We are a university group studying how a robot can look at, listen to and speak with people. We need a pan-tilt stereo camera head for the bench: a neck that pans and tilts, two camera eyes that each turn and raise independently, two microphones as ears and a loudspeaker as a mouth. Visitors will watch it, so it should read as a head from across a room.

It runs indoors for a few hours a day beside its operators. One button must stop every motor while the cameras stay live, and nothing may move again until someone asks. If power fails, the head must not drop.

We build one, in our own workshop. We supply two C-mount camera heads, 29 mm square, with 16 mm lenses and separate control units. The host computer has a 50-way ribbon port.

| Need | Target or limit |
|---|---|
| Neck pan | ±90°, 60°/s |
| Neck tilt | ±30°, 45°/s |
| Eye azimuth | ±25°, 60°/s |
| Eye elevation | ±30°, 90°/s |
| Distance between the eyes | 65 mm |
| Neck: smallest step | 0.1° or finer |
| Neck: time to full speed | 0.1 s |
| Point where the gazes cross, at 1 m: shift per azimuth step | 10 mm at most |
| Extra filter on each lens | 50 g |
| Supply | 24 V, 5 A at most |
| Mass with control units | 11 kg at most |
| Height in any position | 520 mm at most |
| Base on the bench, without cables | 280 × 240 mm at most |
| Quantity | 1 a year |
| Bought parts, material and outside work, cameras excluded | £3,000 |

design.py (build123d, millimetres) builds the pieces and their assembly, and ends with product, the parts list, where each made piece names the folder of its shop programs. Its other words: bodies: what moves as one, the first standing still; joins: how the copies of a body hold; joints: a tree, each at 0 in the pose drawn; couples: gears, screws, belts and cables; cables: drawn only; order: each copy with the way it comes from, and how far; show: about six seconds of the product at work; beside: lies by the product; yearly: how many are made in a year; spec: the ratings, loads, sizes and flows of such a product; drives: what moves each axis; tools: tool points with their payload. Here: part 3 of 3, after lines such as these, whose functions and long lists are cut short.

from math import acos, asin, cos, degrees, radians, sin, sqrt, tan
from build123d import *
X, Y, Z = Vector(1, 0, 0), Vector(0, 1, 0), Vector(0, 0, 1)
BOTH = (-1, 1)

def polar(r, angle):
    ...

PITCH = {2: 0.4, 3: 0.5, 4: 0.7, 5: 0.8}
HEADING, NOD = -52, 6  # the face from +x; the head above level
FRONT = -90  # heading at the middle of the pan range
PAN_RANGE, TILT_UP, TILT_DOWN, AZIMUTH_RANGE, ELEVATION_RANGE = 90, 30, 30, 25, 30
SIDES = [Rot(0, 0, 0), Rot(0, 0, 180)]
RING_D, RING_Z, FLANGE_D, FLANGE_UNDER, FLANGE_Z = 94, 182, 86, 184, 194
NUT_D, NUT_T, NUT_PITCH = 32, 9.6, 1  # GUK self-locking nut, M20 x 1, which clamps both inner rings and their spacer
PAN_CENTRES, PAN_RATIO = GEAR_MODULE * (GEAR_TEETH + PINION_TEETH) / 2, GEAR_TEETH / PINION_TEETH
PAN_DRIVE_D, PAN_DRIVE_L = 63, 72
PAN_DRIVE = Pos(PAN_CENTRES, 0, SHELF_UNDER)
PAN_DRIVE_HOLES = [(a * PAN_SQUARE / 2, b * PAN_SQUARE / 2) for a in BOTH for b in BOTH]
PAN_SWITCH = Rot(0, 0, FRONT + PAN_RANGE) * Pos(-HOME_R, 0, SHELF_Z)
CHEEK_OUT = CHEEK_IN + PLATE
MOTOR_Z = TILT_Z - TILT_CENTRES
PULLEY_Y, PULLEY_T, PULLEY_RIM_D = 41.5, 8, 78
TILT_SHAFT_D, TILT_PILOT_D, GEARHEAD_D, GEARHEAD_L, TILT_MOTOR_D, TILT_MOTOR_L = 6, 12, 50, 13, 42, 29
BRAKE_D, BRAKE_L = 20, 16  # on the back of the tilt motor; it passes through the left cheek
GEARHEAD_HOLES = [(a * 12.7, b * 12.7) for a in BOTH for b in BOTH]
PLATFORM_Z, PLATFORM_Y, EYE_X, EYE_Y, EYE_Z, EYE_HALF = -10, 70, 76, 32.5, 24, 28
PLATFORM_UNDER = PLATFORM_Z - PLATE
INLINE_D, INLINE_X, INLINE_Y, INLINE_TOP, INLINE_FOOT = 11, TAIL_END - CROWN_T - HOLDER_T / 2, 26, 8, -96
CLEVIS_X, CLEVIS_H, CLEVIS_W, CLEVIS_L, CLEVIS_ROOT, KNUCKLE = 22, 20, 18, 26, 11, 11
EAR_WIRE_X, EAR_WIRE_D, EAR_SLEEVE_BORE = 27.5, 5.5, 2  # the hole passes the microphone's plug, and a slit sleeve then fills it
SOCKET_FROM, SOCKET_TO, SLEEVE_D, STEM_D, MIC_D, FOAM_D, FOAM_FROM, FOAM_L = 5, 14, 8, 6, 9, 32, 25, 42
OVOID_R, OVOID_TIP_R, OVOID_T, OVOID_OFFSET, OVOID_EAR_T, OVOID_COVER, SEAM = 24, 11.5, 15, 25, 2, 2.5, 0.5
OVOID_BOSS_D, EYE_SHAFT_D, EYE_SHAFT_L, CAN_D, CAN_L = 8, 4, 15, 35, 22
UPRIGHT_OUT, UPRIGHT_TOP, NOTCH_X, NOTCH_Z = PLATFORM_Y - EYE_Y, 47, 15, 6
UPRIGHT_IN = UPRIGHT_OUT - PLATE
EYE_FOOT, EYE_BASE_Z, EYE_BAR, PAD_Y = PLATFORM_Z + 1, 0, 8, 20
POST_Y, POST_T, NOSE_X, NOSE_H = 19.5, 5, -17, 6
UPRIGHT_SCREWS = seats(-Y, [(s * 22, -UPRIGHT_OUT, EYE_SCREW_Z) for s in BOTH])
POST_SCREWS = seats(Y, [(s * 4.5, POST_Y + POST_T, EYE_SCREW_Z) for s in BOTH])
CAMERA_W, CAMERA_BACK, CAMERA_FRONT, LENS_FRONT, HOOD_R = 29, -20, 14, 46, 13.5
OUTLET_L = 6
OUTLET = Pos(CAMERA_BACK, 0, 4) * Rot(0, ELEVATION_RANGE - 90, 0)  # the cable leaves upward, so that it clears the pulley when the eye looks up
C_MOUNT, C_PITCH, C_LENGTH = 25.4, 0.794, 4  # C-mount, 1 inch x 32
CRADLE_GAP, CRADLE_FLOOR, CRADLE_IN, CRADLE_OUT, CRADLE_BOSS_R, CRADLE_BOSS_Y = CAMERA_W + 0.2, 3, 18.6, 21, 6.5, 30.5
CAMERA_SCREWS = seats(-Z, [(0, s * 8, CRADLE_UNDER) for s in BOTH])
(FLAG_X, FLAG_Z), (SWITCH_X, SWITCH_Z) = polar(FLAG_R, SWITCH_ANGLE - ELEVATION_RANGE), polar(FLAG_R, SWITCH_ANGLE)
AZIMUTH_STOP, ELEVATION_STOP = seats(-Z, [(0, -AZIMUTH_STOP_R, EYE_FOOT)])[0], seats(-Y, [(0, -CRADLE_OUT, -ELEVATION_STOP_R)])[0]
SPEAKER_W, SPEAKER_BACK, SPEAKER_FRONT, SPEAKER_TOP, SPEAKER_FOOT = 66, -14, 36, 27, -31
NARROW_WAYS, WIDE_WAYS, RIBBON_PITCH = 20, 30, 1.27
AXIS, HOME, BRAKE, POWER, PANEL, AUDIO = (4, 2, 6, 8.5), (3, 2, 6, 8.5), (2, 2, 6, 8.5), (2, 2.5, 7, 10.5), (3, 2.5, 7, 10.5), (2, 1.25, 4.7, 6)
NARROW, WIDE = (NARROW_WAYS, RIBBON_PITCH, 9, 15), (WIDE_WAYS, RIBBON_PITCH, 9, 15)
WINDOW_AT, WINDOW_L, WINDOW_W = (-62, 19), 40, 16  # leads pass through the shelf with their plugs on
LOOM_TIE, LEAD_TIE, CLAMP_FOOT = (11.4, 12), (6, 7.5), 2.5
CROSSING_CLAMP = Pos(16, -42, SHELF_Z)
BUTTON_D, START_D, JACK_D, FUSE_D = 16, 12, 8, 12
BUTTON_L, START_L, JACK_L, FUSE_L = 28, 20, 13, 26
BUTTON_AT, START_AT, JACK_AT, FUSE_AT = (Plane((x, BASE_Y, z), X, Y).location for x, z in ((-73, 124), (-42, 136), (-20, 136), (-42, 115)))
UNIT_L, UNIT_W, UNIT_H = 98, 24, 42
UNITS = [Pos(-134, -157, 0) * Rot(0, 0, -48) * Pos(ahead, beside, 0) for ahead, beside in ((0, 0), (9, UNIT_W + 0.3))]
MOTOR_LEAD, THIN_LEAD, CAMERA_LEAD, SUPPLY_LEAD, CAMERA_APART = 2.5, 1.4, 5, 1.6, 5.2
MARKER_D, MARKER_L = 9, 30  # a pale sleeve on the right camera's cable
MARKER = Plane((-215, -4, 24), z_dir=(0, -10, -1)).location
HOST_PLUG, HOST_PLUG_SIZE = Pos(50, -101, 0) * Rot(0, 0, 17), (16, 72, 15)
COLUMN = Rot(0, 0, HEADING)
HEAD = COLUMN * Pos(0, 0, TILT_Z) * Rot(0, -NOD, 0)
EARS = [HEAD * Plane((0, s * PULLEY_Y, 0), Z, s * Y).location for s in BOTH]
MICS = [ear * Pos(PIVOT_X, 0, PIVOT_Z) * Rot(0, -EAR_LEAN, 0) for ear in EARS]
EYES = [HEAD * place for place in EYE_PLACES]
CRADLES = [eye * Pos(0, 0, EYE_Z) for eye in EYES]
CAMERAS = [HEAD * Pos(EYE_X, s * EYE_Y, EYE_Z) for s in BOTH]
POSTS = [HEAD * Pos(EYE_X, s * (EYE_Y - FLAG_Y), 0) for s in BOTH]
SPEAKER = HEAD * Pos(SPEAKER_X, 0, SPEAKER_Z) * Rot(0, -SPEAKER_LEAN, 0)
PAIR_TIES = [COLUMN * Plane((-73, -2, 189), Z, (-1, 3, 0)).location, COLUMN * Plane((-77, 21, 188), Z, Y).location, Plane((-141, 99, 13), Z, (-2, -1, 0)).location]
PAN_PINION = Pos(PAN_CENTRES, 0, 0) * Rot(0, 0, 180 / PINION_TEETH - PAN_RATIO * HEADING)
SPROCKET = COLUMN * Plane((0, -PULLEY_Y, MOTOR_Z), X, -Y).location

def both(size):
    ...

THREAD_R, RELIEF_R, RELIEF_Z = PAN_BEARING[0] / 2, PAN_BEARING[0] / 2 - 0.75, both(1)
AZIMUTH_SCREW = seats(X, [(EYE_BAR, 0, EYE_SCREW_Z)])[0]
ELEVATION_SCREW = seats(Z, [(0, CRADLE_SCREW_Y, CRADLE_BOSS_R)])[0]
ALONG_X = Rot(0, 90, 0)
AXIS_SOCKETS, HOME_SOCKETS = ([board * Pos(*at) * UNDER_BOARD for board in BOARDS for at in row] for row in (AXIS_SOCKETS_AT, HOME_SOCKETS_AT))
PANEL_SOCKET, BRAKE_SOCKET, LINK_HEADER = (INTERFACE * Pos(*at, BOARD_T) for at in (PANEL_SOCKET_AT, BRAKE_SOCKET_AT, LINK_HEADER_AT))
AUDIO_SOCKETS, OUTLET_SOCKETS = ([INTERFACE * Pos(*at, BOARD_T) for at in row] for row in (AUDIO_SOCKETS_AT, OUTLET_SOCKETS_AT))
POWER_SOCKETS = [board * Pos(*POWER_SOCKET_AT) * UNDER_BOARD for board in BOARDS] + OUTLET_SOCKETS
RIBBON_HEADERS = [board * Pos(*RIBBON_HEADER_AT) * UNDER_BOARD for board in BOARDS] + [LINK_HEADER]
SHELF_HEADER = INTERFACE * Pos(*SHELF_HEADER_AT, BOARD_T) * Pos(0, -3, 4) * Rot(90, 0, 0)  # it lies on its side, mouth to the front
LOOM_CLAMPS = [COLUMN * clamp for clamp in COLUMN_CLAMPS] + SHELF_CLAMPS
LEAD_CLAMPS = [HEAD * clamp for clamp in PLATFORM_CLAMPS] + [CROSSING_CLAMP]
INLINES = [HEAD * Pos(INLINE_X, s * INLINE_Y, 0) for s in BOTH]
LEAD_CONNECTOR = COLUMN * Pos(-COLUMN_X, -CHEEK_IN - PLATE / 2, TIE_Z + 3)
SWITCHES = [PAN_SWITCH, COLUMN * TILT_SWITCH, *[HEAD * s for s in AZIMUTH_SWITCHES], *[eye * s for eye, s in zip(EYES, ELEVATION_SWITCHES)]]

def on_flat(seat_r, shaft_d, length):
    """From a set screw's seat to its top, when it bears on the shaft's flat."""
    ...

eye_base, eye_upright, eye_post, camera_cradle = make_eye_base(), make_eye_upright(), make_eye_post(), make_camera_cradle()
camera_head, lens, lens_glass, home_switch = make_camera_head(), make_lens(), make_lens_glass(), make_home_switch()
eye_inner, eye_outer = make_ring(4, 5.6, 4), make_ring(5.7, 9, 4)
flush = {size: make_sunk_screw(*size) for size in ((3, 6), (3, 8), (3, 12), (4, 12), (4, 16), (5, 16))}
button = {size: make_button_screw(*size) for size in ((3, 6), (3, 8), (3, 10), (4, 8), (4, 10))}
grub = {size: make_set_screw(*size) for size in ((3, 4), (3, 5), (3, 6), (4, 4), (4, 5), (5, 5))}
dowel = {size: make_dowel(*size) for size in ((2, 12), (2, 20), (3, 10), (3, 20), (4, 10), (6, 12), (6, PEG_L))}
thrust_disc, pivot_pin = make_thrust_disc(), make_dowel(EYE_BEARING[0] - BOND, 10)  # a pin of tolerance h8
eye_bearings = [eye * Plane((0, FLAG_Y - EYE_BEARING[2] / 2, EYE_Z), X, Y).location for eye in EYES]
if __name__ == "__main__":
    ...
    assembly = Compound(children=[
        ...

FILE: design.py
        *[eye * eye_base for eye in EYES],  # Eye base
        *[eye * AZIMUTH_STOP * Pos(0, 0, -6) * dowel[3, 10] for eye in EYES],  # Azimuth stop pin
        *[eye * AZIMUTH_SCREW * on_flat(EYE_BAR, EYE_SHAFT_D, 6) * grub[3, 6] for eye in EYES],  # Azimuth screw
        *[eye * eye_upright for eye in EYES],  # Eye upright
        *[eye * seat * flush[3, 12] for eye in EYES for seat in UPRIGHT_SCREWS],  # Upright screw
        *[place * eye_post for place in POSTS],  # Eye post
        *[eye * seat * button[3, 10] for eye in EYES for seat in POST_SCREWS],  # Post screw
        *[place * Pos(NOSE_X, 0, NOSE_H - 12) * dowel[2, 12] for place in POSTS],  # Azimuth flag
        *[place * eye_outer for place in eye_bearings],  # Eye bearing outer ring
        *[place * eye_inner for place in eye_bearings],  # Eye bearing inner ring
        *[place * camera_cradle for place in CRADLES],  # Camera cradle
        *[place * Plane((0, POST_Y + POST_T, 0), X, -Y).location * Pos(0, 0, -0.2) * pivot_pin for place in CRADLES],  # Pivot pin
        *[place * ELEVATION_SCREW * on_flat(CRADLE_BOSS_R, EYE_SHAFT_D, 5) * grub[3, 5] for place in CRADLES],  # Elevation screw
        *[place * Plane((-s * FLAG_X, 3.5 - UPRIGHT_IN, FLAG_Z), X, Y).location * dowel[2, 12] for place, s in zip(CRADLES, BOTH)],  # Elevation flag
        *[place * ELEVATION_STOP * Pos(0, 0, -6.3) * dowel[3, 20] for place in CRADLES],  # Elevation stop pin
        *[place * camera_head for place in CAMERAS],  # Camera head
        *[place * seat * flush[3, 6] for place in CAMERAS for seat in CAMERA_SCREWS],  # Camera screw
        *[place * ALONG_X * Pos(0, 0, CAMERA_FRONT) * lens for place in CAMERAS],  # Lens
        *[place * ALONG_X * Pos(0, 0, LENS_FRONT - 7) * lens_glass for place in CAMERAS],  # Lens glass
    ])


def spot(place, x=0, y=0, z=0):
    """A point of a link, in the product's frame."""
    return [round(v, 2) for v in (place * Pos(x, y, z)).position]


def way(place, x, y, z):
    """A direction of a link, in the product's frame."""
    return [round(v, 6) for v in ((place * Pos(x, y, z)).position - place.position).normalized()]


def headings(points):
    """The direction of a smooth line at each of its inner points."""
    return [((b - a).normalized() * (c - b).length + (c - b).normalized() * (b - a).length).normalized() for a, b, c in zip(points, points[1:], points[2:])]


def cable(d, finish, leaves, stations, arrives):
    """A cable through stations (body, point); between its ends it follows them smoothly."""
    ways = [leaves, *[[round(v, 4) for v in w] for w in headings([Vector(p) for _, p in stations])], arrives]
    return {"d": d, "finish": finish, "through": [[body, list(p), w] for (body, p), w in zip(stations, ways)]}


def on(body, place, *points):
    return [(body, spot(place, *p)) for p in points]


def base(*points):
    return on("frame", BASE, *points)


def column(*points):
    return on("column", COLUMN, *points)


BASE = Pos()
YOKES, EYEBALLS = ("right yoke", "left yoke"), ("right eye", "left eye")
RISING, FALLING = [0, 0, 1], [0, 0, -1]
# The loom's middle line. Its tilt loop hangs to the left of the loudspeaker's sweep; it then crosses the foot block between the cheeks
# Its pan loop falls behind the base; it comes up through the shelf's window, and a last clamp keeps it off the pan gear
IN_CLAMP = [(along, 0, LOOM_TIE[1]) for along in both(3)]
LOOM = [*on("head", HEAD, (55, 4, -20), (57, 8, -38)), *column((46, 31, 258), (39, 45, 234), (33, 38, 217), (30, 18, 219), (27, 4, 233)),
        *on("column", LOOM_CLAMPS[0], *IN_CLAMP[::-1]), *column((-15, 0, 240), (-29, 0, 232)), *on("column", LOOM_CLAMPS[1], *IN_CLAMP), *column((-42, 2, 201), (-66, 20, 198)),
        *base((10, 98, 188), (16, 114, 154), (12, 108, 115), (2, 88, 88), (0, 64, 78)), *on("frame", LOOM_CLAMPS[2], *IN_CLAMP[::-1]),
        *base((-5, 26, 78), (-19, 20, 77), (-39, 20, 77), (-52, 20, 92), (-52, 10, 106)), *on("frame", LOOM_CLAMPS[3], *IN_CLAMP), *base((-52, -22, 108), (-52, -30, 108))]
IN_LOOP, AT_BACK, UNDER_SHELF = 2, 9, 22  # the stations at which leads join and leave it
LEAD_LANES = [(-1.3, -0.9), (1.3, -0.9), (-1.5, 1.5), (1.5, 1.5), (0, 1.5)]  # in a small clamp: two motor leads and three thin ones
# Under its connector each camera cable lies in a service loop, which pays out as the head looks down and its tail rises
TAIL_LOOPS = [column((-81, -33, 222), (-74, -41, 218), (-56, -67, 217), (-50, -71, 214), (-38, -72, 203), (-31, -61, 193), (-37, -32, 190)),
              column((-85, 13, 219), (-79, 2, 217), (-56, -30, 236), (-52, -36, 235), (-46, -50, 221), (-49, -50, 206), (-65, -24, 191))]


def loom(lane, first=0, last=None):
    """One lane of the loom: five motor leads in the middle and nine thin leads round them."""
    u, v = polar(2.3, 72 * lane) if lane < 5 else polar(4.4, 40 * lane)
    points, side, stations = [Vector(p) for _, p in LOOM], Vector(way(HEAD, 1, 0, 0)), []
    for (body, _), point, along in zip(LOOM[1:], points[1:], headings(points)):
        side = (side - along * side.dot(along)).normalized()
        stations += on(body, BASE, point + side * u + along.cross(side) * v)
    return stations[first:last]


def clamped(body, clamp, lane):
    across, up = LEAD_LANES[lane]
    return on(body, clamp, *[(along, across, LEAD_TIE[1] + up) for along in both(4)])


def plugged(socket, kind, pin=None):
    """A lead's last stations: it goes straight into its plug, at one way or in the middle."""
    ways, pitch, _, height = kind
    x = 0 if pin is None else (pin - (ways + 1) / 2) * pitch
    return on("frame", socket, (x, 0, height + 6), (x, 0, height))


def to_driver(d, finish, leaves, stations, channel, lane=0):
    """A motor's or home switch's lead, from the last loom clamp to its plug; those of the right board cross the shelf in a clamp."""
    end = plugged(AXIS_SOCKETS[channel], AXIS) if d == MOTOR_LEAD else plugged(HOME_SOCKETS[channel], HOME)
    x, y, _ = end[0][1]
    across, up = LEAD_LANES[lane]
    if channel < 3:
        run = base((0.75 * x - 13, y + 6, 111))
    else:
        run = base((-30, -40 + across, 103.5 + up)) + clamped("frame", CROSSING_CLAMP, lane) + base((0.7 * x + 9, y - 1, 109))
    return cable(d, finish, leaves, stations + run + end, RISING)


def to_audio(leaves, stations, n):
    """A screened lead, from the clamp under the shelf to its plug on the interface board."""
    end = plugged(AUDIO_SOCKETS[n], AUDIO)
    x, y, z = end[0][1]
    return cable(THIN_LEAD, "black PVC", leaves, stations + base((x + 2 * n - 2, 8, 67 + 2 * n), (x, y + 6, z - 6)) + end, RISING)


def eye_leads(k):
    """Motor and home switch leads of one eye's two axes, and the microphone lead of that side."""
    s, yoke = BOTH[k], YOKES[k]
    eye = lambda *points: on(yoke, HEAD, *[(EYE_X + x, s * (EYE_Y + y), z) for x, y, z in points])
    head = lambda *points: on("head", HEAD, *[(x, s * y, z) for x, y, z in points])
    azimuth, elevation = (1, 3)[k], (2, 5)[k]
    can_y, can_z = EYE_Y + OVOID_OFFSET - CAN_D / 2, PLATFORM_UNDER - OVOID_T - 6
    can_x, can_low = polar(CAN_D / 2, -50)
    return [
        to_driver(MOTOR_LEAD, "dark grey PVC", way(HEAD, 0, -s, 0), head((EYE_X, can_y, can_z), (73, 26, -39)) + on("head", HEAD, (62, 10 + 6 * s, -50)) + loom((4, 0)[k], 1), azimuth),
        to_driver(THIN_LEAD, "grey PVC", way(SWITCHES[2 + k], 0, s, 0),
                  on("head", SWITCHES[2 + k], (0, s * 2.5, 4)) + head((51, 2.2, -9), (51, 2.2, -19)) + loom((6, 11)[k]), azimuth, 2),
        # The elevation leads hang in a loop behind the yoke; a clamp under the platform holds them ahead of the belt
        to_driver(MOTOR_LEAD, "white PVC", way(HEAD, 1, 0, -2),
                  eye((can_x, UPRIGHT_OUT + OVOID_T + 6, EYE_Z + OVOID_OFFSET + can_low), (15, 57, 18), (4, 50, 3), (-16, 43, -2), (-30, 41, -5))
                  + head((38, 67, -19), (45, 52, -27)) + clamped("head", LEAD_CLAMPS[k], 0) + on("head", HEAD, (54, 5 + 9 * s, -27)) + loom((3, 1)[k]), elevation, 1),
        to_driver(THIN_LEAD, "white PVC", way(HEAD, SWITCH_Z, 0, -SWITCH_X),
                  eye((SWITCH_X - 1.4, UPRIGHT_IN - 4, EYE_Z + SWITCH_Z - 2), (7, 28.5, 5), (2, 34.5, 3), (-6, 40, 2), (-18, 41, 1), (-31, 40, -1))
                  + head((36, 65, -17), (44, 51, -29.5)) + clamped("head", LEAD_CLAMPS[k], 3) + on("head", HEAD, (52, 5 + 11 * s, -30)) + loom((5, 12)[k]), elevation, 3),
        to_audio(way(MICS[k], 0, 0, -1),
                 on("head", MICS[k], (19, 0, -MIC_D / 2)) + on("head", EARS[k], (34, 0, 19), (EAR_WIRE_X, 0, CLEVIS_ROOT), (EAR_WIRE_X, 0, 0), (EAR_WIRE_X, 0, -PULLEY_T))
                 + head((6, 22, 26), (24, 6, 16), (38, 1, 2), (47, 1, -9), (48, 1, -20)) + loom((13, 7)[k], last=UNDER_SHELF), k),
    ]


def camera_cables(k):
    """From the camera over the head to its in-line connector, and from there, tied to its fellow, behind the base to its control unit."""
    s, apart, outlet = BOTH[k], 6 * k, CAMERAS[k] * OUTLET
    tied = [on(body, tie, *[(s * CAMERA_APART / 2, 0, along) for along in both(2)]) for body, tie in zip(("column", "column", "frame"), PAIR_TIES)]
    over = on(EYEBALLS[k], outlet, (0, 0, OUTLET_L)) + on("head", HEAD, *[(x, s * y, z) for x, y, z in ((24, 31, 46), (-14, 32, 56), (-52, 33, 58), (-80, 32, 46), (-96, 29, 27))])
    down = TAIL_LOOPS[k] + tied[0] + tied[1] + column((-78, 33, 184 + apart))
    # A bow on the table behind the base pays out as the neck pans
    behind = base((-16 + apart, 96, 174), (-18 + apart, 106, 130), (-16 + apart, 100, 70), (-8 + apart, 118, 20), (-20 + apart, 164, 5 + apart),
                  (-66, 174, 4 + apart), (-108, 122, 6 + apart)) + tied[2]
    table = base((-186, 74, 18), (-213, 30, 24)) + on("frame", MARKER, (0, 0, 0), (0, 0, MARKER_L)) if k == 0 else base((-184, 79, 24), (-205, 32, 28), (-204, -20, 23))
    return [
        cable(CAMERA_LEAD, "black rubber", way(outlet, 0, 0, 1), over + on("head", INLINES[k], (0, 0, INLINE_TOP)), way(HEAD, 0, 0, -1)),
        cable(CAMERA_LEAD, "black rubber", way(HEAD, 0, 0, -1),
              on("head", INLINES[k], (0, 0, INLINE_FOOT)) + down + behind + table + on("frame", UNITS[k], (-UNIT_L - 14, 0, UNIT_H / 2)), way(UNITS[k], 1, 0, 0)),
    ]


def ribbon_wire(k):
    """One of the ribbon's 50 ways, from its plug in the base to the host plug on the table."""
    ways = NARROW_WAYS + WIDE_WAYS
    if k < NARROW_WAYS:
        x, y, z = spot(RIBBON_HEADERS[0], (k - (NARROW_WAYS - 1) / 2) * RIBBON_PITCH, 3, NARROW[3] - 2)
        top = [(x, y, z), (x, y - 12, z - 9), (x, y - 15, z - 30)]
    else:
        x, y, z = spot(SHELF_HEADER, (NARROW_WAYS + (WIDE_WAYS - 1) / 2 - k) * RIBBON_PITCH, 0, WIDE[3])
        top = [(x, y, z), (x - 1, y - 12, z - 3), (x - 3, y - 26, z - 15)]
    edges = [((-84, -85, 50), (-21, -90, 48)), ((-85, -109, 24), (-26, -132, 23)), ((-81, -123, 9), (-28, -157, 9)), ((-71, -116, 1), (-18, -156, 1)),
             ((-36, -98, 1), (3, -148, 5)), ((0, -78, 7), (24, -136, 15)), ((22, -73, 13), (42, -132, 15))]
    across = [tuple(a + (b - a) * k / (ways - 1) for a, b in zip(left, right)) for left, right in edges]
    end = on("frame", HOST_PLUG, (0, ((ways - 1) / 2 - k) * RIBBON_PITCH, HOST_PLUG_SIZE[2] / 2))
    return cable(RIBBON_PITCH - 0.02, "dark grey PVC" if k % 5 == 4 else "light grey PVC", [0, -1, 0], base(*top, *across) + end, way(HOST_PLUG, 1, 0, 0))


def supply_leads():
    """Plus goes from the jack through fuse and stop button to the relay, and through the start button to its coil; the relay feeds both driver boards."""
    jack, fuse, stop, start = (lambda x, place=place, length=length: on("frame", place, (x, 0, -length))
                               for place, length in ((JACK_AT, JACK_L), (FUSE_AT, FUSE_L), (BUTTON_AT, BUTTON_L), (START_AT, START_L)))
    out, back, (_, window_y) = [0, -1, 0], [0, 1, 0], WINDOW_AT
    to_panel_plug = lambda x, pin: base((x, window_y - 3, 104), (x, window_y - 2, 84), (x + 4, 10, 66)) + plugged(PANEL_SOCKET, PANEL, pin)
    leads = [cable(SUPPLY_LEAD, "red PVC", out, jack(1.5) + base((-23, 27, 135), (-38, 17, 129), (-43, 14, 120)) + fuse(2), back),
             cable(SUPPLY_LEAD, "red PVC", out, fuse(-2) + base((-56, 11, 119)) + stop(4), back),
             cable(SUPPLY_LEAD, "red PVC", out, stop(0) + base((-66, 11, 129), (-50, 15, 136)) + start(-2), back),
             cable(SUPPLY_LEAD, "red PVC", out, stop(-4) + base((-76, 13, 118)) + to_panel_plug(-74, 3), RISING),
             cable(SUPPLY_LEAD, "black PVC", out, jack(-1.5) + base((-27, 27, 132), (-48, 17, 126), (-66, 15, 115)) + to_panel_plug(-71, 2), RISING),
             cable(SUPPLY_LEAD, "white PVC", out, start(2) + base((-45, 20, 133), (-62, 17, 117)) + to_panel_plug(-68, 1), RISING)]
    for pin, finish in ((1, "red PVC"), (2, "black PVC")):
        d = 2 * pin - 3
        runs = (base((-50, 7 + d, 62), (-62 + d, 17, 72), (-62 + d, 20, 92), (-62 + d, 10, 103), (-61 + d, -20, 99), (-44, -46 + d, 99), (-30, -53 + d, 108)),
                base((-24, -4 + d, 60), (-10 + d, -32, 64), (-2 + d, -53, 78), (10 + d, -61, 99), (40, -64 + d, 106), (68, -57 + d, 110)))
        leads += [cable(SUPPLY_LEAD, finish, FALLING, plugged(outlet, POWER, pin)[::-1] + run + plugged(inlet, POWER, pin), RISING)
                  for outlet, run, inlet in zip(OUTLET_SOCKETS, runs, POWER_SOCKETS)]
    return leads

def neck_leads():
    """The leads of the pan and tilt axes and of the loudspeaker, and the cable that links the interface board to the right driver board."""
    tilt, pan, leads = 0, 4, []
    for k in range(4):
        run = base((PAN_CENTRES - PAN_DRIVE_D / 2, -2, 40 + 2 * k), (0 - k, -16, 42 + 2 * k), (-2 - k, -42, 48 + 2 * k), (14, -54 - k, 68 + 2 * k), (46, -58 - k, 74 + 2 * k),
                   (69 - 1.6 * k, -64, 95), (58 - 1.6 * k, -55, 112), (50 - 2 * k, -44, 116))
        leads.append(cable(SUPPLY_LEAD, "white PVC", [-1, 0, 0], run + plugged(AXIS_SOCKETS[pan], AXIS, 4 - k), RISING))
    brake_x, brake_y, _ = spot(BRAKE_SOCKET)
    return leads + [
        to_driver(THIN_LEAD, "grey PVC", [0, -1, 0], on("frame", PAN_SWITCH, (0, -2.5, 2)) + base((-30, -14, 97), (-38, -30, 99)), pan, 4),
        to_driver(MOTOR_LEAD, "black PVC", way(COLUMN, 1, 0, 0), column((TILT_MOTOR_D / 2, 12, MOTOR_Z), (34, 13, 283), (48, 14, 288), (57, 21, 276), (54, 39, 258), (46, 47, 242)) + loom(2, IN_LOOP), tilt),
        cable(THIN_LEAD, "grey PVC", way(COLUMN, -1, 0, 0), on("column", SWITCHES[1], (0, -2.5, 2))
              + column((-15, 33, 312), (-23, 27, 298), (-26, 0, 284), (-27, -20, 277)) + on("column", LEAD_CONNECTOR, (-6, 0, 33)), FALLING),
        to_driver(THIN_LEAD, "grey PVC", way(COLUMN, 0, 1, 0), on("column", LEAD_CONNECTOR, (-3, 3, 8)) + column((-25, -13, 239)) + loom(9, AT_BACK), tilt),
        cable(THIN_LEAD, "red PVC", way(COLUMN, -1, 0, 0), column((-BRAKE_D / 2, CHEEK_OUT + 4, MOTOR_Z), (-20, 33, 267), (-25, 22, 251), (-27, 11, 240))
              + loom(8, AT_BACK, UNDER_SHELF) + base((brake_x + 5, brake_y + 13, 69), (brake_x + 1, brake_y + 4, 66)) + plugged(BRAKE_SOCKET, BRAKE), RISING),
        to_audio(way(SPEAKER, -1, 0, 0), on("head", SPEAKER, (SPEAKER_BACK, 0, 14)) + column((56, -5, 272), (38, 2, 270), (35, 20, 254)) + loom(10, IN_LOOP, UNDER_SHELF), 2),
        cable(5, "light grey PVC", FALLING, on("frame", LINK_HEADER, (0, 0, NARROW[3])) + base((-26, -33, 51), (-3, -47, 62), (10, -55, 86), (27, -56, 102))
              + on("frame", RIBBON_HEADERS[1], (0, 0, NARROW[3])), RISING),
    ]


def copies(piece, *numbers):
    return [f"{piece}-{n}" for n in numbers]


def first(count, piece):
    return copies(piece, *range(1, count + 1))


def put(names, place=BASE, toward=(0, 0, 1), travel=30):
    """A step of the assembly: what is put, and the side of its link that it comes from."""
    return {"put": [names] if isinstance(names, str) else names, "from": way(place, *toward), "travel": travel}


def group(name, start, *steps):
    return {"group": name, "steps": [{"put": [start] if isinstance(start, str) else start}, *steps]}


PLUS_X, MINUS_X, PLUS_Y, MINUS_Y, BELOW = (1, 0, 0), (-1, 0, 0), (0, 1, 0), (0, -1, 0), (0, 0, -1)


def switch_steps(n):
    return [put(f"Home switch-{n}", SWITCHES[n - 1]), put(copies("Switch screw", 2 * n - 1, 2 * n), SWITCHES[n - 1])]


def clamp_steps(n):
    """The four loom clamps, and after them the three lead clamps."""
    place, count = (LOOM_CLAMPS + LEAD_CLAMPS)[n - 1], len(LOOM_CLAMPS)
    return [put(f"Loom clamp-{n}" if n <= count else f"Lead clamp-{n - count}", place), put(f"Clamp screw-{n}", place)]


def board_steps(n):
    three = (3 * n - 2, 3 * n - 1, 3 * n)
    return [group(f"board {n}", f"Driver board-{n}", put(f"Service connector-{n}"),
                  put([*copies("Axis socket", *three), *copies("Home socket", *three), f"Power socket-{n}", f"Ribbon header-{n}"], toward=BELOW)),
            put(copies("Board spacer", *range(4 * n - 3, 4 * n + 1)), toward=BELOW), put(f"@board {n}", toward=BELOW, travel=50),
            put(copies("Board screw", *range(4 * n - 3, 4 * n + 1)), toward=BELOW)]


def eye_steps(n):
    eye, pair = EYES[n - 1], (2 * n - 1, 2 * n)
    return [
        put([f"Azimuth gearmotor-{n}", f"Azimuth gearmotor shaft-{n}"], eye, BELOW), put(copies("Gearbox screw", *pair), eye, BELOW), *switch_steps(2 + n),
        group(f"camera {n}", f"Camera cradle-{n}", put(f"Pivot pin-{n}", eye, PLUS_Y), put([f"Elevation flag-{n}", f"Elevation stop pin-{n}"], eye, MINUS_Y),
              put(f"Camera head-{n}", eye, travel=40), put(copies("Camera screw", *pair), eye, BELOW), put([f"Lens-{n}", f"Lens glass-{n}"], HEAD, PLUS_X)),
        group(f"upright {n}", f"Eye upright-{n}", put([f"Elevation gearmotor-{n}", f"Elevation gearmotor shaft-{n}"], eye, MINUS_Y),
              put(copies("Gearbox screw", 2 * n + 3, 2 * n + 4), eye, MINUS_Y), *switch_steps(4 + n)),
        group(f"eye {n}", f"Eye base-{n}", put(f"Azimuth stop pin-{n}", eye, BELOW), put(f"Eye post-{n}", eye, PLUS_Y), put(copies("Post screw", *pair), eye, PLUS_Y), put(f"Azimuth flag-{n}", eye),
              put([f"Eye bearing outer ring-{n}", f"Eye bearing inner ring-{n}"], eye, PLUS_Y), put(f"@camera {n}", eye, MINUS_Y, 80), put(f"@upright {n}", eye, MINUS_Y),
              put(copies("Upright screw", *pair), eye, MINUS_Y), put(f"Elevation screw-{n}", eye)),
        put(f"Thrust disc-{n}", eye, travel=20), put(f"@eye {n}", eye, travel=100), put(f"Azimuth screw-{n}", eye, PLUS_X)]


def ear_steps(n, wheel):
    ear, mic = EARS[n - 1], MICS[n - 1]
    return [
        put(f"Key-{n}", ear, PLUS_X, 10),
        group(f"ear {n}", wheel, *[put("Tilt flag-1", ear)] * (n == 2), put(f"Ear clevis-{n}", ear), put(copies("Clevis screw", 2 * n - 1, 2 * n), ear, BELOW),
              put(f"Lead sleeve-{n}", ear, BELOW), put(f"Microphone holder-{n}", ear), put(f"Ear clamp screw-{n}", ear, PLUS_Y)),
        put(f"@ear {n}", ear, travel=90), put(f"End washer-{n}", ear), put(f"End screw-{n}", ear)]


INTERFACE_SOCKETS = ["Shelf header-1", "Ribbon header-3", "Panel socket-1", "Brake socket-1", *copies("Power socket", 3, 4), *first(3, "Audio socket")]
ORDER = [
    {"put": ["Deck-1"]}, put("Bearing housing-1", travel=40), put(first(4, "Housing screw")),
    put(["Pan bearing outer ring-1", "Pan bearing inner ring-1"]),
    group("spindle", "Pan flange-1", put("Pan stop pin-1", toward=BELOW), put("Pan spindle-1", toward=BELOW), put(first(4, "Spindle screw")),
          put("Foot block-1"), put(first(4, "Block screw"), toward=BELOW, travel=90), *clamp_steps(1), *clamp_steps(2)),
    put("@spindle", travel=80), put("Bearing spacer-1", toward=BELOW, travel=60), put(["Pan bearing outer ring-2", "Pan bearing inner ring-2"], toward=BELOW, travel=50),
    put("Locknut-1", toward=BELOW, travel=40), put("Gear key-1", COLUMN, PLUS_X),
    *board_steps(1), *board_steps(2),
    group("gear", "Pan gear-1", put("Pan flag-1", toward=BELOW)), put("@gear", toward=BELOW), put("Pan gear screw-1", COLUMN, PLUS_X),
    *[step for n, side in enumerate(SIDES, 1) for step in (put(f"Side plate-{n}", side, PLUS_X), put(copies("Deck screw", 2 * n - 1, 2 * n), side, PLUS_X))],
    group("interface", "Interface board-1", put(INTERFACE_SOCKETS, toward=BELOW)),
    group("shelf", "Shelf-1", put(["Pan gearmotor-1", "Pan gearmotor shaft-1"], toward=BELOW, travel=40), put(first(4, "Pan drive screw")),
          put("Pan pinion-1"), put("Pan pinion screw-1", PAN_PINION, PLUS_X), put("Mesh guard-1"), put(first(2, "Guard screw")), *switch_steps(1), *clamp_steps(3), *clamp_steps(4), *clamp_steps(7),
          put(first(4, "Interface spacer"), toward=BELOW), put("@interface", toward=BELOW), put(first(4, "Interface screw"), toward=BELOW),
          put("Stop panel-1"), put(first(3, "Panel screw")), put(["Stop button-1", "Start button-1", "Supply jack-1", "Fuse holder-1"], toward=PLUS_Y, travel=40),
          put(["Button nut-1", "Start button nut-1", "Jack nut-1", "Fuse holder nut-1"], toward=MINUS_Y)),
    put("@shelf", toward=BELOW, travel=110),
    *[step for n, side in enumerate(SIDES, 1) for step in (put(copies("Shelf screw", 2 * n - 1, 2 * n), side, PLUS_X), put(f"Foot rail-{n}", side, PLUS_X),
                                                          put(copies("Rail screw", 2 * n - 1, 2 * n), side, PLUS_X))],
    put("Mesh cover-1", toward=MINUS_Y, travel=80), put(first(2, "Cover screw"), toward=MINUS_Y),
    put("Cheek dowel-1", COLUMN, PLUS_Y), put("Cheek dowel-2", COLUMN, MINUS_Y),
    group("tilt drive", "Motor plate-1", put(["Tilt gearmotor-1", "Tilt gearmotor shaft-1"], COLUMN, PLUS_Y), put(first(4, "Gearhead screw"), COLUMN, MINUS_Y)),
    group("right cheek", "Right cheek-1", put(["Tilt bearing outer ring-1", "Tilt bearing inner ring-1"], EARS[0]), put("@tilt drive", COLUMN, PLUS_Y),
          put(first(2, "Motor plate washer"), COLUMN, PLUS_Y, 70), put(first(2, "Motor plate screw"), COLUMN, PLUS_Y, 70)),
    put("@right cheek", COLUMN, MINUS_Y, 80), put(copies("Cheek screw", 3, 4), COLUMN, MINUS_Y),
    group("shaft", "Tilt shaft-1", put("Hub key-1", HEAD)),
    group("head", "Head hub-1", put("@shaft", HEAD, MINUS_Y, 70), put(first(2, "Hub screw"), HEAD), put("Spacer-1", EARS[0]), put("Spacer-2", EARS[1]),
          put(["Eye platform-1", "Tail plate-1"], HEAD, BELOW), put(first(8, "Frame screw"), HEAD, BELOW), put("Grommet-1", HEAD), *clamp_steps(5), *clamp_steps(6),
          put("Counterweight-1", HEAD), put(first(2, "Weight screw"), HEAD, BELOW), put("Trim screw-1", HEAD, MINUS_Y), put("Trim screw-2", HEAD, PLUS_Y),
          put("Speaker hanger-1", HEAD, BELOW), put(first(2, "Hanger screw"), HEAD, BELOW), put("Speaker bracket-1", HEAD, BELOW),
          put(first(2, "Bracket screw"), HEAD), put(first(2, "Bracket nut"), HEAD, BELOW), *eye_steps(1), *eye_steps(2)),
    # The head's shaft slides into the right cheek's bearing, and the left cheek closes the fork
    put("@head", COLUMN, PLUS_Y, 160),
    group("left cheek", "Left cheek-1", put(["Tilt bearing outer ring-2", "Tilt bearing inner ring-2"], EARS[1]),
          put(first(2, "Tilt stop peg"), COLUMN, MINUS_Y), put(first(2, "Stop buffer"), COLUMN, MINUS_Y), *switch_steps(2)),
    put("@left cheek", COLUMN, PLUS_Y, 110), put(first(2, "Cheek screw"), COLUMN, PLUS_Y),
    *ear_steps(1, "Tilt pulley-1"), *ear_steps(2, "Ear arm-1"),
    put("Belt-1", EARS[0], travel=90), put("Tilt pinion-1", SPROCKET), put("Tilt pinion screw-1", SPROCKET, PLUS_X),
    group("crown", "Crown strip-1", put("Clamp bar-1", HEAD, PLUS_X), put("Connector holder-1", HEAD, MINUS_X), put(copies("Crown screw", 3, 4), HEAD, MINUS_X)),
    put("@crown", HEAD, travel=140), put(first(2, "Crown screw"), HEAD, MINUS_X), put(first(2, "In-line connector"), HEAD, travel=110), put(first(2, "Connector screw"), HEAD, MINUS_X),
    put(["Loudspeaker-1", "Loudspeaker grille-1"], HEAD, BELOW, 60),
    *[put(f"{piece}-{n}", HEAD, (0, s, 0)) for n, s in enumerate(BOTH, 1) for piece in ("Speaker washer", "Speaker screw")],
    *[put(f"{piece}-{n}", mic, PLUS_X, 40) for n, mic in enumerate(MICS, 1) for piece in ("Microphone sleeve", "Microphone", "Windscreen")],
    {"put": ["Cable tie-1"], "in_place": "tied"}, put("Lead connector-1", COLUMN, MINUS_X),
    # The finished leads are laid into the clamps and plugged in last
    {"put": [*first(6, "Axis plug"), *first(6, "Home plug")], "path": [[0, 0, -16], [0, -80, 0]]},
    put([*first(4, "Power plug"), *first(3, "Ribbon plug"), *first(3, "Audio plug"), "Panel plug-1", "Brake plug-1"], toward=BELOW, travel=60),
    put("Shelf plug-1", toward=MINUS_Y, travel=80), put("Host plug-1", toward=MINUS_Y),
    *[put([f"Camera control unit-{n}", *copies("Unit socket", 2 * n - 1, 2 * n), f"Video socket-{n}"], travel=60) for n in (1, 2)],
    {"put": [*first(3, "Pair tie"), "Cable marker-1"], "in_place": "tied"},
]

ALUMINIUM, SHEET, ACETAL = "aluminium 6061-T6", "aluminium 5052-H32", "acetal (POM)"


def made(name, material=ALUMINIUM, finish="aluminium", **more):
    return {name: {"folder": name.lower().replace(" ", "_"), "material": material, "finish": finish, **more}}


def standard(part, *names, finish=None):
    return {name: {"bought": part, **({"finish": finish} if finish else {})} for name in names}


def bought(name, part, material, finish, grams, *threads):
    return {name: {"bought": part, "material": material, "finish": finish, "grams": grams, **({"threads": list(threads)} if threads else {})}}


def connector(name, series, kind, amps):
    """A board's keyed header and its crimp plug."""
    ways, pitch, *_ = kind
    return {**bought(f"{name} socket", f"{ways}-way keyed header, {series}, {pitch} pitch, {amps} A", "PA6", "white plastic", round(0.06 * ways * pitch, 1)),
            **bought(f"{name} plug", f"{ways}-way keyed crimp plug, {series}, {pitch} pitch, {amps} A", "PA6", "white plastic", round(0.06 * ways * pitch, 1))}


def thread(d, start, end, pitch=None, male=False):
    return {"male": male, "d": d, "pitch": pitch or PITCH[d], "from": list(start), "to": list(end)}


PAN_UNIT = "hybrid stepper gearmotor, size 23, 1.8 deg, 0.5 N m, 1 A, with 5:1 gearhead"
TILT_UNIT = "hybrid stepper gearmotor, 42 mm, 1.8 deg, 0.12 N m, 0.6 A, with 10:1 gearhead and spring-applied brake 24 V 3 W 0.1 N m"
AZIMUTH_UNIT = "bipolar can-stack stepper gearmotor, 35 mm, 7.5 deg, 0.25 A, to 2000 steps a second, with 250:1 ovoid gearbox"
ELEVATION_UNIT = "bipolar can-stack stepper gearmotor, 35 mm, 7.5 deg, 0.25 A, to 2000 steps a second, with 50:1 ovoid gearbox"
CONTROL_UNIT, LENS_UNIT, SPEAKER_UNIT = "camera control unit 12 V 3 W", "C-mount lens 16 mm f/1.4", "extension loudspeaker 8 ohm 3 W, with M4 brass inserts"
BLACK = "blackened steel"

product = {
    "name": "Six-axis stereo sensor head",
    "yearly": 1,
    "pieces": {
        **made("Deck"), **made("Side plate"), **made("Foot rail"), **made("Shelf"), **made("Stop panel", SHEET), **made("Driver board", "FR4", "green"), **made("Interface board", "FR4", "green"),
        **made("Bearing spacer", "steel C45", "steel"), **made("Stop buffer", ACETAL, "black plastic"),
        **made("Bearing housing"), **made("Pan spindle", "steel C45", BLACK), **made("Pan flange"), **made("Pan gear", "steel C45", BLACK), **made("Pan pinion", "brass C360", "brass"), **made("Mesh guard"), **made("Mesh cover", SHEET),
        **made("Foot block"), **made("Right cheek"), **made("Left cheek"), **made("Motor plate"), **made("Tilt pulley"), **made("Tilt pinion"),
        **made("Tilt shaft", "stainless steel 303", "stainless steel"), **made("Spacer"), **made("Head hub"), **made("Eye platform"), **made("Tail plate"),
        **made("Counterweight", "mild steel S235", "dark grey steel"), **made("Crown strip", SHEET, "polished aluminium"),
        **made("Connector holder", finish="black anodised"), **made("Clamp bar", finish="black anodised"),
        **made("Ear arm"), **made("Ear clevis"), **made("Microphone holder"), **made("Speaker hanger", SHEET), **made("Speaker bracket", "steel DC01", "black paint"),
        **made("Thrust disc", ACETAL, "white plastic"), **made("Eye base"), **made("Eye upright"), **made("Eye post", finish="black anodised"), **made("Camera cradle", finish="black anodised"),
        **standard("ISO4762 M2x5", "Switch screw"), **standard("ISO4762 M3x4", "Connector screw", finish=BLACK),
        **standard("ISO4762 M3x6", "Gearbox screw", finish="stainless steel"), **standard("ISO4762 M3x8", "Panel screw", finish="stainless steel"),
        **standard("ISO4762 M3x10", "Interface screw", "Guard screw", finish="stainless steel"),
        **standard("ISO4762 M3x18", "Ear clamp screw", "Board screw", finish="stainless steel"),
        **standard("ISO4762 M3x20", "Crown screw", finish=BLACK), **standard("ISO4762 M4x10", "Pan drive screw", "Spindle screw", finish=BLACK),
        **standard("ISO4762 M5x12", "Block screw", finish=BLACK), **standard("ISO4762 M5x16", "Housing screw", "Cheek screw", finish=BLACK),
        **standard("ISO4762 M5x20", "Rail screw", finish=BLACK), **standard("ISO10642 M3x6", "Camera screw", finish=BLACK), **standard("ISO10642 M3x8", "Gearhead screw"),
        **standard("ISO10642 M3x12", "Shelf screw", "Clevis screw", "Upright screw", finish=BLACK), **standard("ISO10642 M4x12", "Frame screw"),
        **standard("ISO10642 M4x16", "Deck screw", finish="stainless steel"), **standard("ISO10642 M5x16", "Weight screw"), **standard("ISO7380 M3x6", "Hanger screw", "Cover screw"), **standard("ISO7380 M3x8", "Bracket screw", "Clamp screw"),
        **standard("ISO7380 M3x10", "Post screw"), **standard("ISO7380 M4x8", "Trim screw", "Speaker screw", "Motor plate screw", finish=BLACK), **standard("ISO7380 M4x10", "End screw", finish=BLACK),
        # Set screws, the end screws and the tilt flag go in with medium threadlocker
        **standard("ISO4026 M3x4", "Tilt pinion screw"), **standard("ISO4026 M3x5", "Elevation screw"), **standard("ISO4026 M3x6", "Azimuth screw"),
        **standard("ISO4026 M4x4", "Pan pinion screw"), **standard("ISO4026 M4x5", "Hub screw"), **standard("ISO4026 M5x5", "Pan gear screw"),
        **standard("ISO4762 M2x8", "Tilt flag", finish=BLACK), **standard("ISO2338 2x12", "Azimuth flag", "Elevation flag"), **standard("ISO2338 2x20", "Pan flag"),
        **standard("ISO2338 3x10", "Azimuth stop pin"), **standard("ISO2338 3x20", "Elevation stop pin"),
        **standard("ISO2338 4x10", "Cheek dowel", "Pivot pin"), **standard("ISO2338 6x12", "Pan stop pin"), **standard("ISO2338 6x16", "Tilt stop peg"),
        **standard("ISO7089 M4", "Motor plate washer", "Speaker washer"), **standard("ISO10511 M3", "Bracket nut", finish=BLACK),
        # The thin fine-pitch nuts that come with the panel parts
        **standard("ISO4035 M16x1", "Button nut"), **standard("ISO4035 M12x1", "Fuse holder nut", "Start button nut"), **standard("ISO4035 M8x1", "Jack nut"),
        **standard("BEARING 6004", "Pan bearing outer ring", "Pan bearing inner ring"), **standard("BEARING 6900", "Tilt bearing outer ring", "Tilt bearing inner ring"),
        **standard("BEARING 684", "Eye bearing outer ring", "Eye bearing inner ring"),
        **bought("End washer", "penny washer 4.3 x 14 x 1", "steel", "steel", 1), **bought("Key", "parallel key DIN 6885 A 3 x 3 x 8", "steel", "steel", 0.5),
        **bought("Hub key", "parallel key DIN 6885 A 3 x 3 x 25", "steel", "steel", 1.7), **bought("Gear key", "parallel key DIN 6885 A 5 x 5 x 14", "steel", "steel", 2.5),
        **bought("Locknut", "bearing nut GUK M20 x 1, with nylon insert", "steel", "steel", 28, thread(2 * THREAD_R, (0, 0, 0), (0, 0, -NUT_T), NUT_PITCH)),
        **bought("Board spacer", "spacer 3.2 x 6 x 12", "PA6", "black plastic", 0.3), **bought("Interface spacer", "spacer 3.2 x 6 x 3", "PA6", "black plastic", 0.1),
        **bought("Belt", "timing belt HTD 300-3M-6", "TPU", "grey plastic", 5),
        **bought("Pan gearmotor", PAN_UNIT, "steel", "aluminium", 850, *[thread(4, (x, y, 0), (x, y, -5)) for x, y in PAN_DRIVE_HOLES]),
        **bought("Pan gearmotor shaft", PAN_UNIT, "steel", "steel", 20),
        **bought("Tilt gearmotor", TILT_UNIT, "steel", "steel", 295, *[thread(3, (x, y, 0), (x, y, -7)) for x, y in GEARHEAD_HOLES]),
        **bought("Tilt gearmotor shaft", TILT_UNIT, "steel", BLACK, 9),
        **bought("Azimuth gearmotor", AZIMUTH_UNIT, "steel", "zinc steel", 130), **bought("Azimuth gearmotor shaft", AZIMUTH_UNIT, "steel", "steel", 3),
        **bought("Elevation gearmotor", ELEVATION_UNIT, "steel", "zinc steel", 125), **bought("Elevation gearmotor shaft", ELEVATION_UNIT, "steel", "steel", 3),
        **bought("Home switch", "slotted optical sensor 5 V, 3 mm gap, with lead", "PC", "black plastic", 1),
        **bought("Camera head", "colour CCD camera head, C-mount, with cable and angled outlet", "aluminium", "black paint", 55,
                 thread(C_MOUNT, (CAMERA_FRONT, 0, 0), (CAMERA_FRONT - C_LENGTH - 2, 0, 0), C_PITCH),
                 *[thread(3, (0, seat.position.Y, -CAMERA_W / 2), (0, seat.position.Y, 5 - CAMERA_W / 2)) for seat in CAMERA_SCREWS]),
        **bought("Lens", LENS_UNIT, "aluminium", "black paint", 45, thread(C_MOUNT, (0, 0, 0), (0, 0, -C_LENGTH), C_PITCH, male=True)),
        **bought("Lens glass", LENS_UNIT, "glass", "clear", 3),
        **bought("Camera control unit", CONTROL_UNIT, "aluminium", "black paint", 170), **bought("Unit socket", CONTROL_UNIT, "brass", "chrome", 4),
        **bought("Video socket", CONTROL_UNIT, "brass", "chrome", 5), **bought("In-line connector", "12-way in-line camera connector, mated pair", "brass", "chrome", 35),
        **bought("Microphone", "electret microphone, 9 mm, with lead", "aluminium", "aluminium", 8), **bought("Microphone sleeve", "rubber sleeve 6 x 8 x 9", "rubber", "black rubber", 0.3),
        **bought("Grommet", "rubber grommet, bore 9, for a 12 hole in 6 plate", "rubber", "black rubber", 0.8), **bought("Lead sleeve", "slit silicone sleeve, bore 2, for a 5.5 hole, 19 long", "silicone", "black rubber", 0.4),
        **bought("Loom clamp", "screw-mounted stand-off saddle with cable tie, for an 11 bundle", "PA6", "black plastic", 0.7),
        **bought("Lead clamp", "screw-mounted stand-off saddle with cable tie, for a 6 bundle", "PA6", "black plastic", 0.5),
        **bought("Pair tie", "cable tie 100 x 2.5", "PA6", "white plastic", 0.2), **bought("Cable marker", "wrap-round cable marker, 30 long", "PVC", "light grey plastic", 1),
        **bought("Windscreen", "foam windscreen 32 x 42", "foam", "black foam", 1),
        **bought("Loudspeaker", SPEAKER_UNIT, "ABS", "black plastic", 140, *[thread(4, (0, s * SPEAKER_W / 2, 0), (0, s * (SPEAKER_W / 2 - 8), 0)) for s in BOTH]),
        **bought("Loudspeaker grille", SPEAKER_UNIT, "steel", "dark grey paint", 15),
        **bought("Lead connector", "3-way in-line connector, self-adhesive, mated pair", "PA6", "grey plastic", 3), **bought("Cable tie", "cable tie 250 x 2.5", "PA6", "white plastic", 0.5),
        **bought("Service connector", "29-way staggered socket strip, 2.5 pitch", "PBT-GF30 V0", "black plastic", 10),
        **connector("Axis", "JST PH", AXIS, 2), **connector("Home", "JST PH", HOME, 2), **connector("Brake", "JST PH", BRAKE, 2),
        **connector("Power", "JST XH", POWER, 3), **connector("Panel", "JST XH", PANEL, 3), **connector("Audio", "Molex PicoBlade", AUDIO, 1),
        **bought("Ribbon header", "20-way IDC box header", "PBT-GF30 V0", "black plastic", 3), **bought("Ribbon plug", "20-way IDC plug", "PBT-GF30 V0", "black plastic", 3),
        **bought("Shelf header", "30-way IDC box header, right-angle", "PBT-GF30 V0", "black plastic", 6), **bought("Shelf plug", "30-way IDC plug", "PBT-GF30 V0", "black plastic", 4),
        **bought("Host plug", "50-way IDC ribbon plug", "PBT-GF30 V0", "light grey plastic", 15),
        **bought("Stop button", "latching stop switch 16 mm, normally closed, 24 V 5 A", "PA6", "red plastic", 18, thread(BUTTON_D, (0, 0, 0), (0, 0, -14), 1, male=True)),
        **bought("Start button", "push button 12 mm, normally open, 24 V 3 A", "PA6", "green plastic", 6, thread(START_D, (0, 0, 0), (0, 0, -11), 1, male=True)),
        **bought("Supply jack", "DC supply socket 5.5 x 2.1, 24 V 5 A", "brass", "chrome", 4, thread(JACK_D, (0, 0, 0), (0, 0, -8), 1, male=True)),
        **bought("Fuse holder", "panel fuse holder with fuse 5 x 20, T 2.5 A", "PBT-GF30 V0", "black plastic", 7, thread(FUSE_D, (0, 0, 0), (0, 0, -11), 1, male=True)),
    },
    "bodies": {
        "frame": ["Deck-1"],
        "pan pinion": ["Pan gearmotor shaft-1", "Pan pinion-1", "Pan pinion screw-1"],
        "column": [*[f"{piece}-1" for piece in ("Pan spindle", "Pan flange", "Pan stop pin", "Locknut", "Pan gear", "Pan gear screw", "Pan flag", "Foot block", "Right cheek", "Left cheek",
                                                "Motor plate", "Tilt gearmotor", "Belt", "Lead connector", "Cable tie", "Bearing spacer", "Gear key")],
                   *[name for piece in ("Pan bearing inner ring", "Cheek dowel", "Tilt stop peg", "Stop buffer", "Motor plate washer", "Motor plate screw", "Tilt bearing outer ring",
                                        "Loom clamp", "Clamp screw", "Pair tie") for name in first(2, piece)],
                   *[name for piece in ("Spindle screw", "Block screw", "Cheek screw", "Gearhead screw") for name in first(4, piece)], "Home switch-2", *copies("Switch screw", 3, 4)],
        "tilt pinion": ["Tilt gearmotor shaft-1", "Tilt pinion-1", "Tilt pinion screw-1"],
        "head": [*[f"{piece}-1" for piece in ("Tilt shaft", "Tilt pulley", "Ear arm", "Tilt flag", "Head hub", "Eye platform", "Tail plate", "Counterweight", "Crown strip", "Connector holder",
                                              "Clamp bar", "Speaker hanger", "Speaker bracket", "Loudspeaker", "Loudspeaker grille", "Grommet", "Hub key")],
                 *[name for piece in ("Tilt bearing inner ring", "Spacer", "Key", "End washer", "End screw", "Hub screw", "Weight screw", "Trim screw", "In-line connector", "Connector screw",
                                      "Ear clevis", "Microphone holder", "Ear clamp screw", "Microphone sleeve", "Microphone", "Windscreen", "Hanger screw", "Bracket screw", "Bracket nut",
                                      "Speaker washer", "Speaker screw", "Azimuth gearmotor", "Lead sleeve", "Lead clamp") for name in first(2, piece)],
                 *[name for piece in ("Crown screw", "Clevis screw", "Gearbox screw") for name in first(4, piece)], *first(8, "Frame screw"),
                 *copies("Home switch", 3, 4), *copies("Switch screw", 5, 6, 7, 8), *copies("Clamp screw", 5, 6)],
        **{yoke: [*[f"{piece}-{n}" for piece in ("Azimuth gearmotor shaft", "Eye base", "Azimuth screw", "Eye upright", "Eye post", "Azimuth flag", "Eye bearing outer ring", "Elevation gearmotor",
                                                 "Thrust disc", "Azimuth stop pin")],
                  *copies("Upright screw", 2 * n - 1, 2 * n), *copies("Post screw", 2 * n - 1, 2 * n), *copies("Gearbox screw", 2 * n + 3, 2 * n + 4),
                  f"Home switch-{4 + n}", *copies("Switch screw", 2 * n + 7, 2 * n + 8)] for n, yoke in enumerate(YOKES, 1)},
        **{eyeball: [*[f"{piece}-{n}" for piece in ("Elevation gearmotor shaft", "Camera cradle", "Pivot pin", "Elevation screw", "Elevation flag", "Eye bearing inner ring",
                                                    "Elevation stop pin", "Camera head", "Lens", "Lens glass")], *copies("Camera screw", 2 * n - 1, 2 * n)] for n, eyeball in enumerate(EYEBALLS, 1)},
    },
    "joins": [
        *[[f"{a}-{n}", f"{b}-{n}", "glue"] for n in (1, 2) for a, b in (  # retaining compound, of the grade that can be taken apart
            ("Eye bearing outer ring", "Eye post"), ("Eye bearing inner ring", "Pivot pin"), ("Pivot pin", "Camera cradle"), ("Elevation flag", "Camera cradle"), ("Azimuth flag", "Eye post"))],
        *[[f"{a}-{n}", f"{b}-{n}", "press"] for n in (1, 2) for a, b in (
            ("Stop buffer", "Tilt stop peg"), ("Azimuth stop pin", "Eye base"), ("Elevation stop pin", "Camera cradle"),
            ("Microphone sleeve", "Microphone holder"), ("Microphone", "Microphone sleeve"), ("Windscreen", "Microphone"), ("Lead sleeve", "Ear clevis"))],
        *[[f"{a}-{n}", f"{b}-1", "press"] for n in (1, 2) for a, b in (("Pan bearing outer ring", "Bearing housing"), ("Cheek dowel", "Foot block"), ("Tilt stop peg", "Left cheek"))],
        ["Tilt bearing outer ring-1", "Right cheek-1", "press"], ["Tilt bearing outer ring-2", "Left cheek-1", "press"],
        ["Pan stop pin-1", "Pan flange-1", "press"], ["Pan flag-1", "Pan gear-1", "glue"],
        *[[f"{kind} plug-{n}", f"{kind} {socket}-{n}", "press"] for kind, socket, count in (
            ("Axis", "socket", 6), ("Home", "socket", 6), ("Power", "socket", 4), ("Audio", "socket", 3), ("Panel", "socket", 1), ("Brake", "socket", 1),
            ("Ribbon", "header", 3), ("Shelf", "header", 1)) for n in range(1, count + 1)],
        *[[f"{piece}-{n}", f"Driver board-{(n + 2) // 3}", "solder"] for n in range(1, 7) for piece in ("Axis socket", "Home socket")],
        *[[f"{piece}-{n}", f"Driver board-{n}", "solder"] for n in (1, 2) for piece in ("Service connector", "Power socket", "Ribbon header")],
        *[[socket, "Interface board-1", "solder"] for socket in INTERFACE_SOCKETS],
        ["Cable tie-1", "Right cheek-1", "tie"], ["Lead connector-1", "Right cheek-1", "glue"],
    ],
    "joints": [
        {"name": "pan", "type": "hinge", "on": "frame", "moves": "column", "at": [0, 0, FLANGE_UNDER], "axis": [0, 0, 1], "range": [FRONT - HEADING - PAN_RANGE, FRONT - HEADING + PAN_RANGE]},
        {"name": "pan motor", "type": "hinge", "on": "frame", "moves": "pan pinion", "at": spot(PAN_DRIVE), "axis": [0, 0, 1]},
        {"name": "tilt", "type": "hinge", "on": "column", "moves": "head", "at": spot(HEAD), "axis": way(HEAD, *MINUS_Y), "range": [-TILT_DOWN - NOD, TILT_UP - NOD]},
        {"name": "tilt motor", "type": "hinge", "on": "column", "moves": "tilt pinion", "at": spot(SPROCKET), "axis": way(HEAD, *MINUS_Y)},
        *[{"name": f"{side} azimuth", "type": "hinge", "on": "head", "moves": yoke, "at": spot(camera), "axis": way(HEAD, 0, 0, 1), "range": both(AZIMUTH_RANGE)}
          for side, yoke, camera in zip(("right", "left"), YOKES, CAMERAS)],
        *[{"name": f"{side} elevation", "type": "hinge", "on": yoke, "moves": eyeball, "at": spot(camera), "axis": way(HEAD, *MINUS_Y), "range": both(ELEVATION_RANGE)}
          for side, yoke, eyeball, camera in zip(("right", "left"), YOKES, EYEBALLS, CAMERAS)],
    ],
    "couples": [
        # "pan motor" and "tilt motor" are the gearheads' output shafts; the rotors behind them turn 5 and 10 times as fast
        {"follows": "pan motor", "drive": "pan", "ratio": -PAN_RATIO, "between": ["Pan pinion-1", "Pan gear-1"]},
        {"follows": "tilt motor", "drive": "tilt", "between": ["Tilt pinion-1", "Tilt pulley-1"], "belt": "Belt-1"},
    ],
    # The head is 0.6 N m heavy at the nose. Without power the tilt motor's brake holds it, with 0.1 N m x 50; weight does not move the other axes.
    "drives": [
        {"joint": "pan", "by": ["Pan gearmotor-1", "Pan gearmotor shaft-1"], "rated": 3, "peak": 6, "speed": 60},  # 20:1, 0.09 degrees a step
        {"joint": "tilt", "by": ["Tilt gearmotor-1", "Tilt gearmotor shaft-1"], "rated": 2, "peak": 3.5, "speed": 45, "brake": True},  # 50:1, 0.036 degrees a step
        *[{"joint": f"{side} azimuth", "by": [f"Azimuth gearmotor-{n}", f"Azimuth gearmotor shaft-{n}"], "rated": 0.2, "peak": 0.5, "speed": 60}  # 0.03 degrees a step
          for n, side in enumerate(("right", "left"), 1)],
        *[{"joint": f"{side} elevation", "by": [f"Elevation gearmotor-{n}", f"Elevation gearmotor shaft-{n}"], "rated": 0.15, "peak": 0.3, "speed": 90}  # 0.15 degrees a step
          for n, side in enumerate(("right", "left"), 1)],
    ],
    "tools": [{"on": f"Lens-{n}", "at": spot(camera, LENS_FRONT), "payload_kg": 0.05} for n, camera in enumerate(CAMERAS, 1)],  # this allows for a filter inside each hood
    # 24 V from an outside 5 A supply: jack, T 2.5 A fuse, stop button, the relay on the interface board, then the power plug of each driver board.
    # Most load: 5.2 A in the coils x 0.4 chopper duty, brake 0.13 A, relay and logic 0.07 A: 2.3 A, 55 W.
    # The stop button drops the relay, which cuts all six drives and lets the brake close. Only the start button picks it up again.
    # The host reads the relay on the RUN way; when that falls it stops stepping, and homes again before it goes on.
    # It opens the brake by the BRAKE way, once the tilt motor is enabled; with the host off or unplugged the brake stays shut.
    # 5 V, 0.1 A from each driver board's regulator: driver logic and home switches. 12 V, 0.25 A into each camera control unit's own socket.
    # Left board: tilt (0.6 A), right azimuth and right elevation (0.25 A each). Right board: left azimuth, pan (1 A) and left elevation.
    # Each axis has an A4988 chopper module, a 4-way plug for its motor and a 3-way plug for its home switch.
    # The 14 leads of column and head run outside the column in one loom; each has its own plug, which passes every hole on its way.
    # Step, direction, enable and home signals: 20 ways of the ribbon to the left board, 30 to the interface board, and from there a round cable to the right board.
    # Brake, microphones and loudspeaker: leads in the loom to the interface board. Cameras: their own cables, through the in-line connectors, to the control units.
    "cables": [*eye_leads(0), *eye_leads(1), *neck_leads(), *supply_leads(), *camera_cables(0), *camera_cables(1), *[ribbon_wire(k) for k in range(NARROW_WAYS + WIDE_WAYS)]],
    "order": ORDER,
    "beside": [*first(2, "Camera control unit"), *first(4, "Unit socket"), *first(2, "Video socket"), "Host plug-1"],
    "show": [
        {"move": {"right azimuth": -22, "left azimuth": -22}, "seconds": 0.6},
        {"move": {"pan": -68, "right azimuth": 0, "left azimuth": 0}, "seconds": 1.8},
        {"move": {"tilt": -28, "right elevation": -20, "left elevation": -20, "right azimuth": 12, "left azimuth": -12}, "seconds": 1},
        {"move": {"right azimuth": 20, "left azimuth": 20, "right elevation": 22, "left elevation": 22}, "seconds": 0.9},
        {"move": {"pan": 0, "tilt": 16, "right azimuth": 0, "left azimuth": 0}, "seconds": 1.8},
        {"move": {"tilt": 0, "right elevation": 0, "left elevation": 0}, "seconds": 0.6},
    ],
    "spec": {"grams": 8970, "volts": 24, "watts": 55},
}
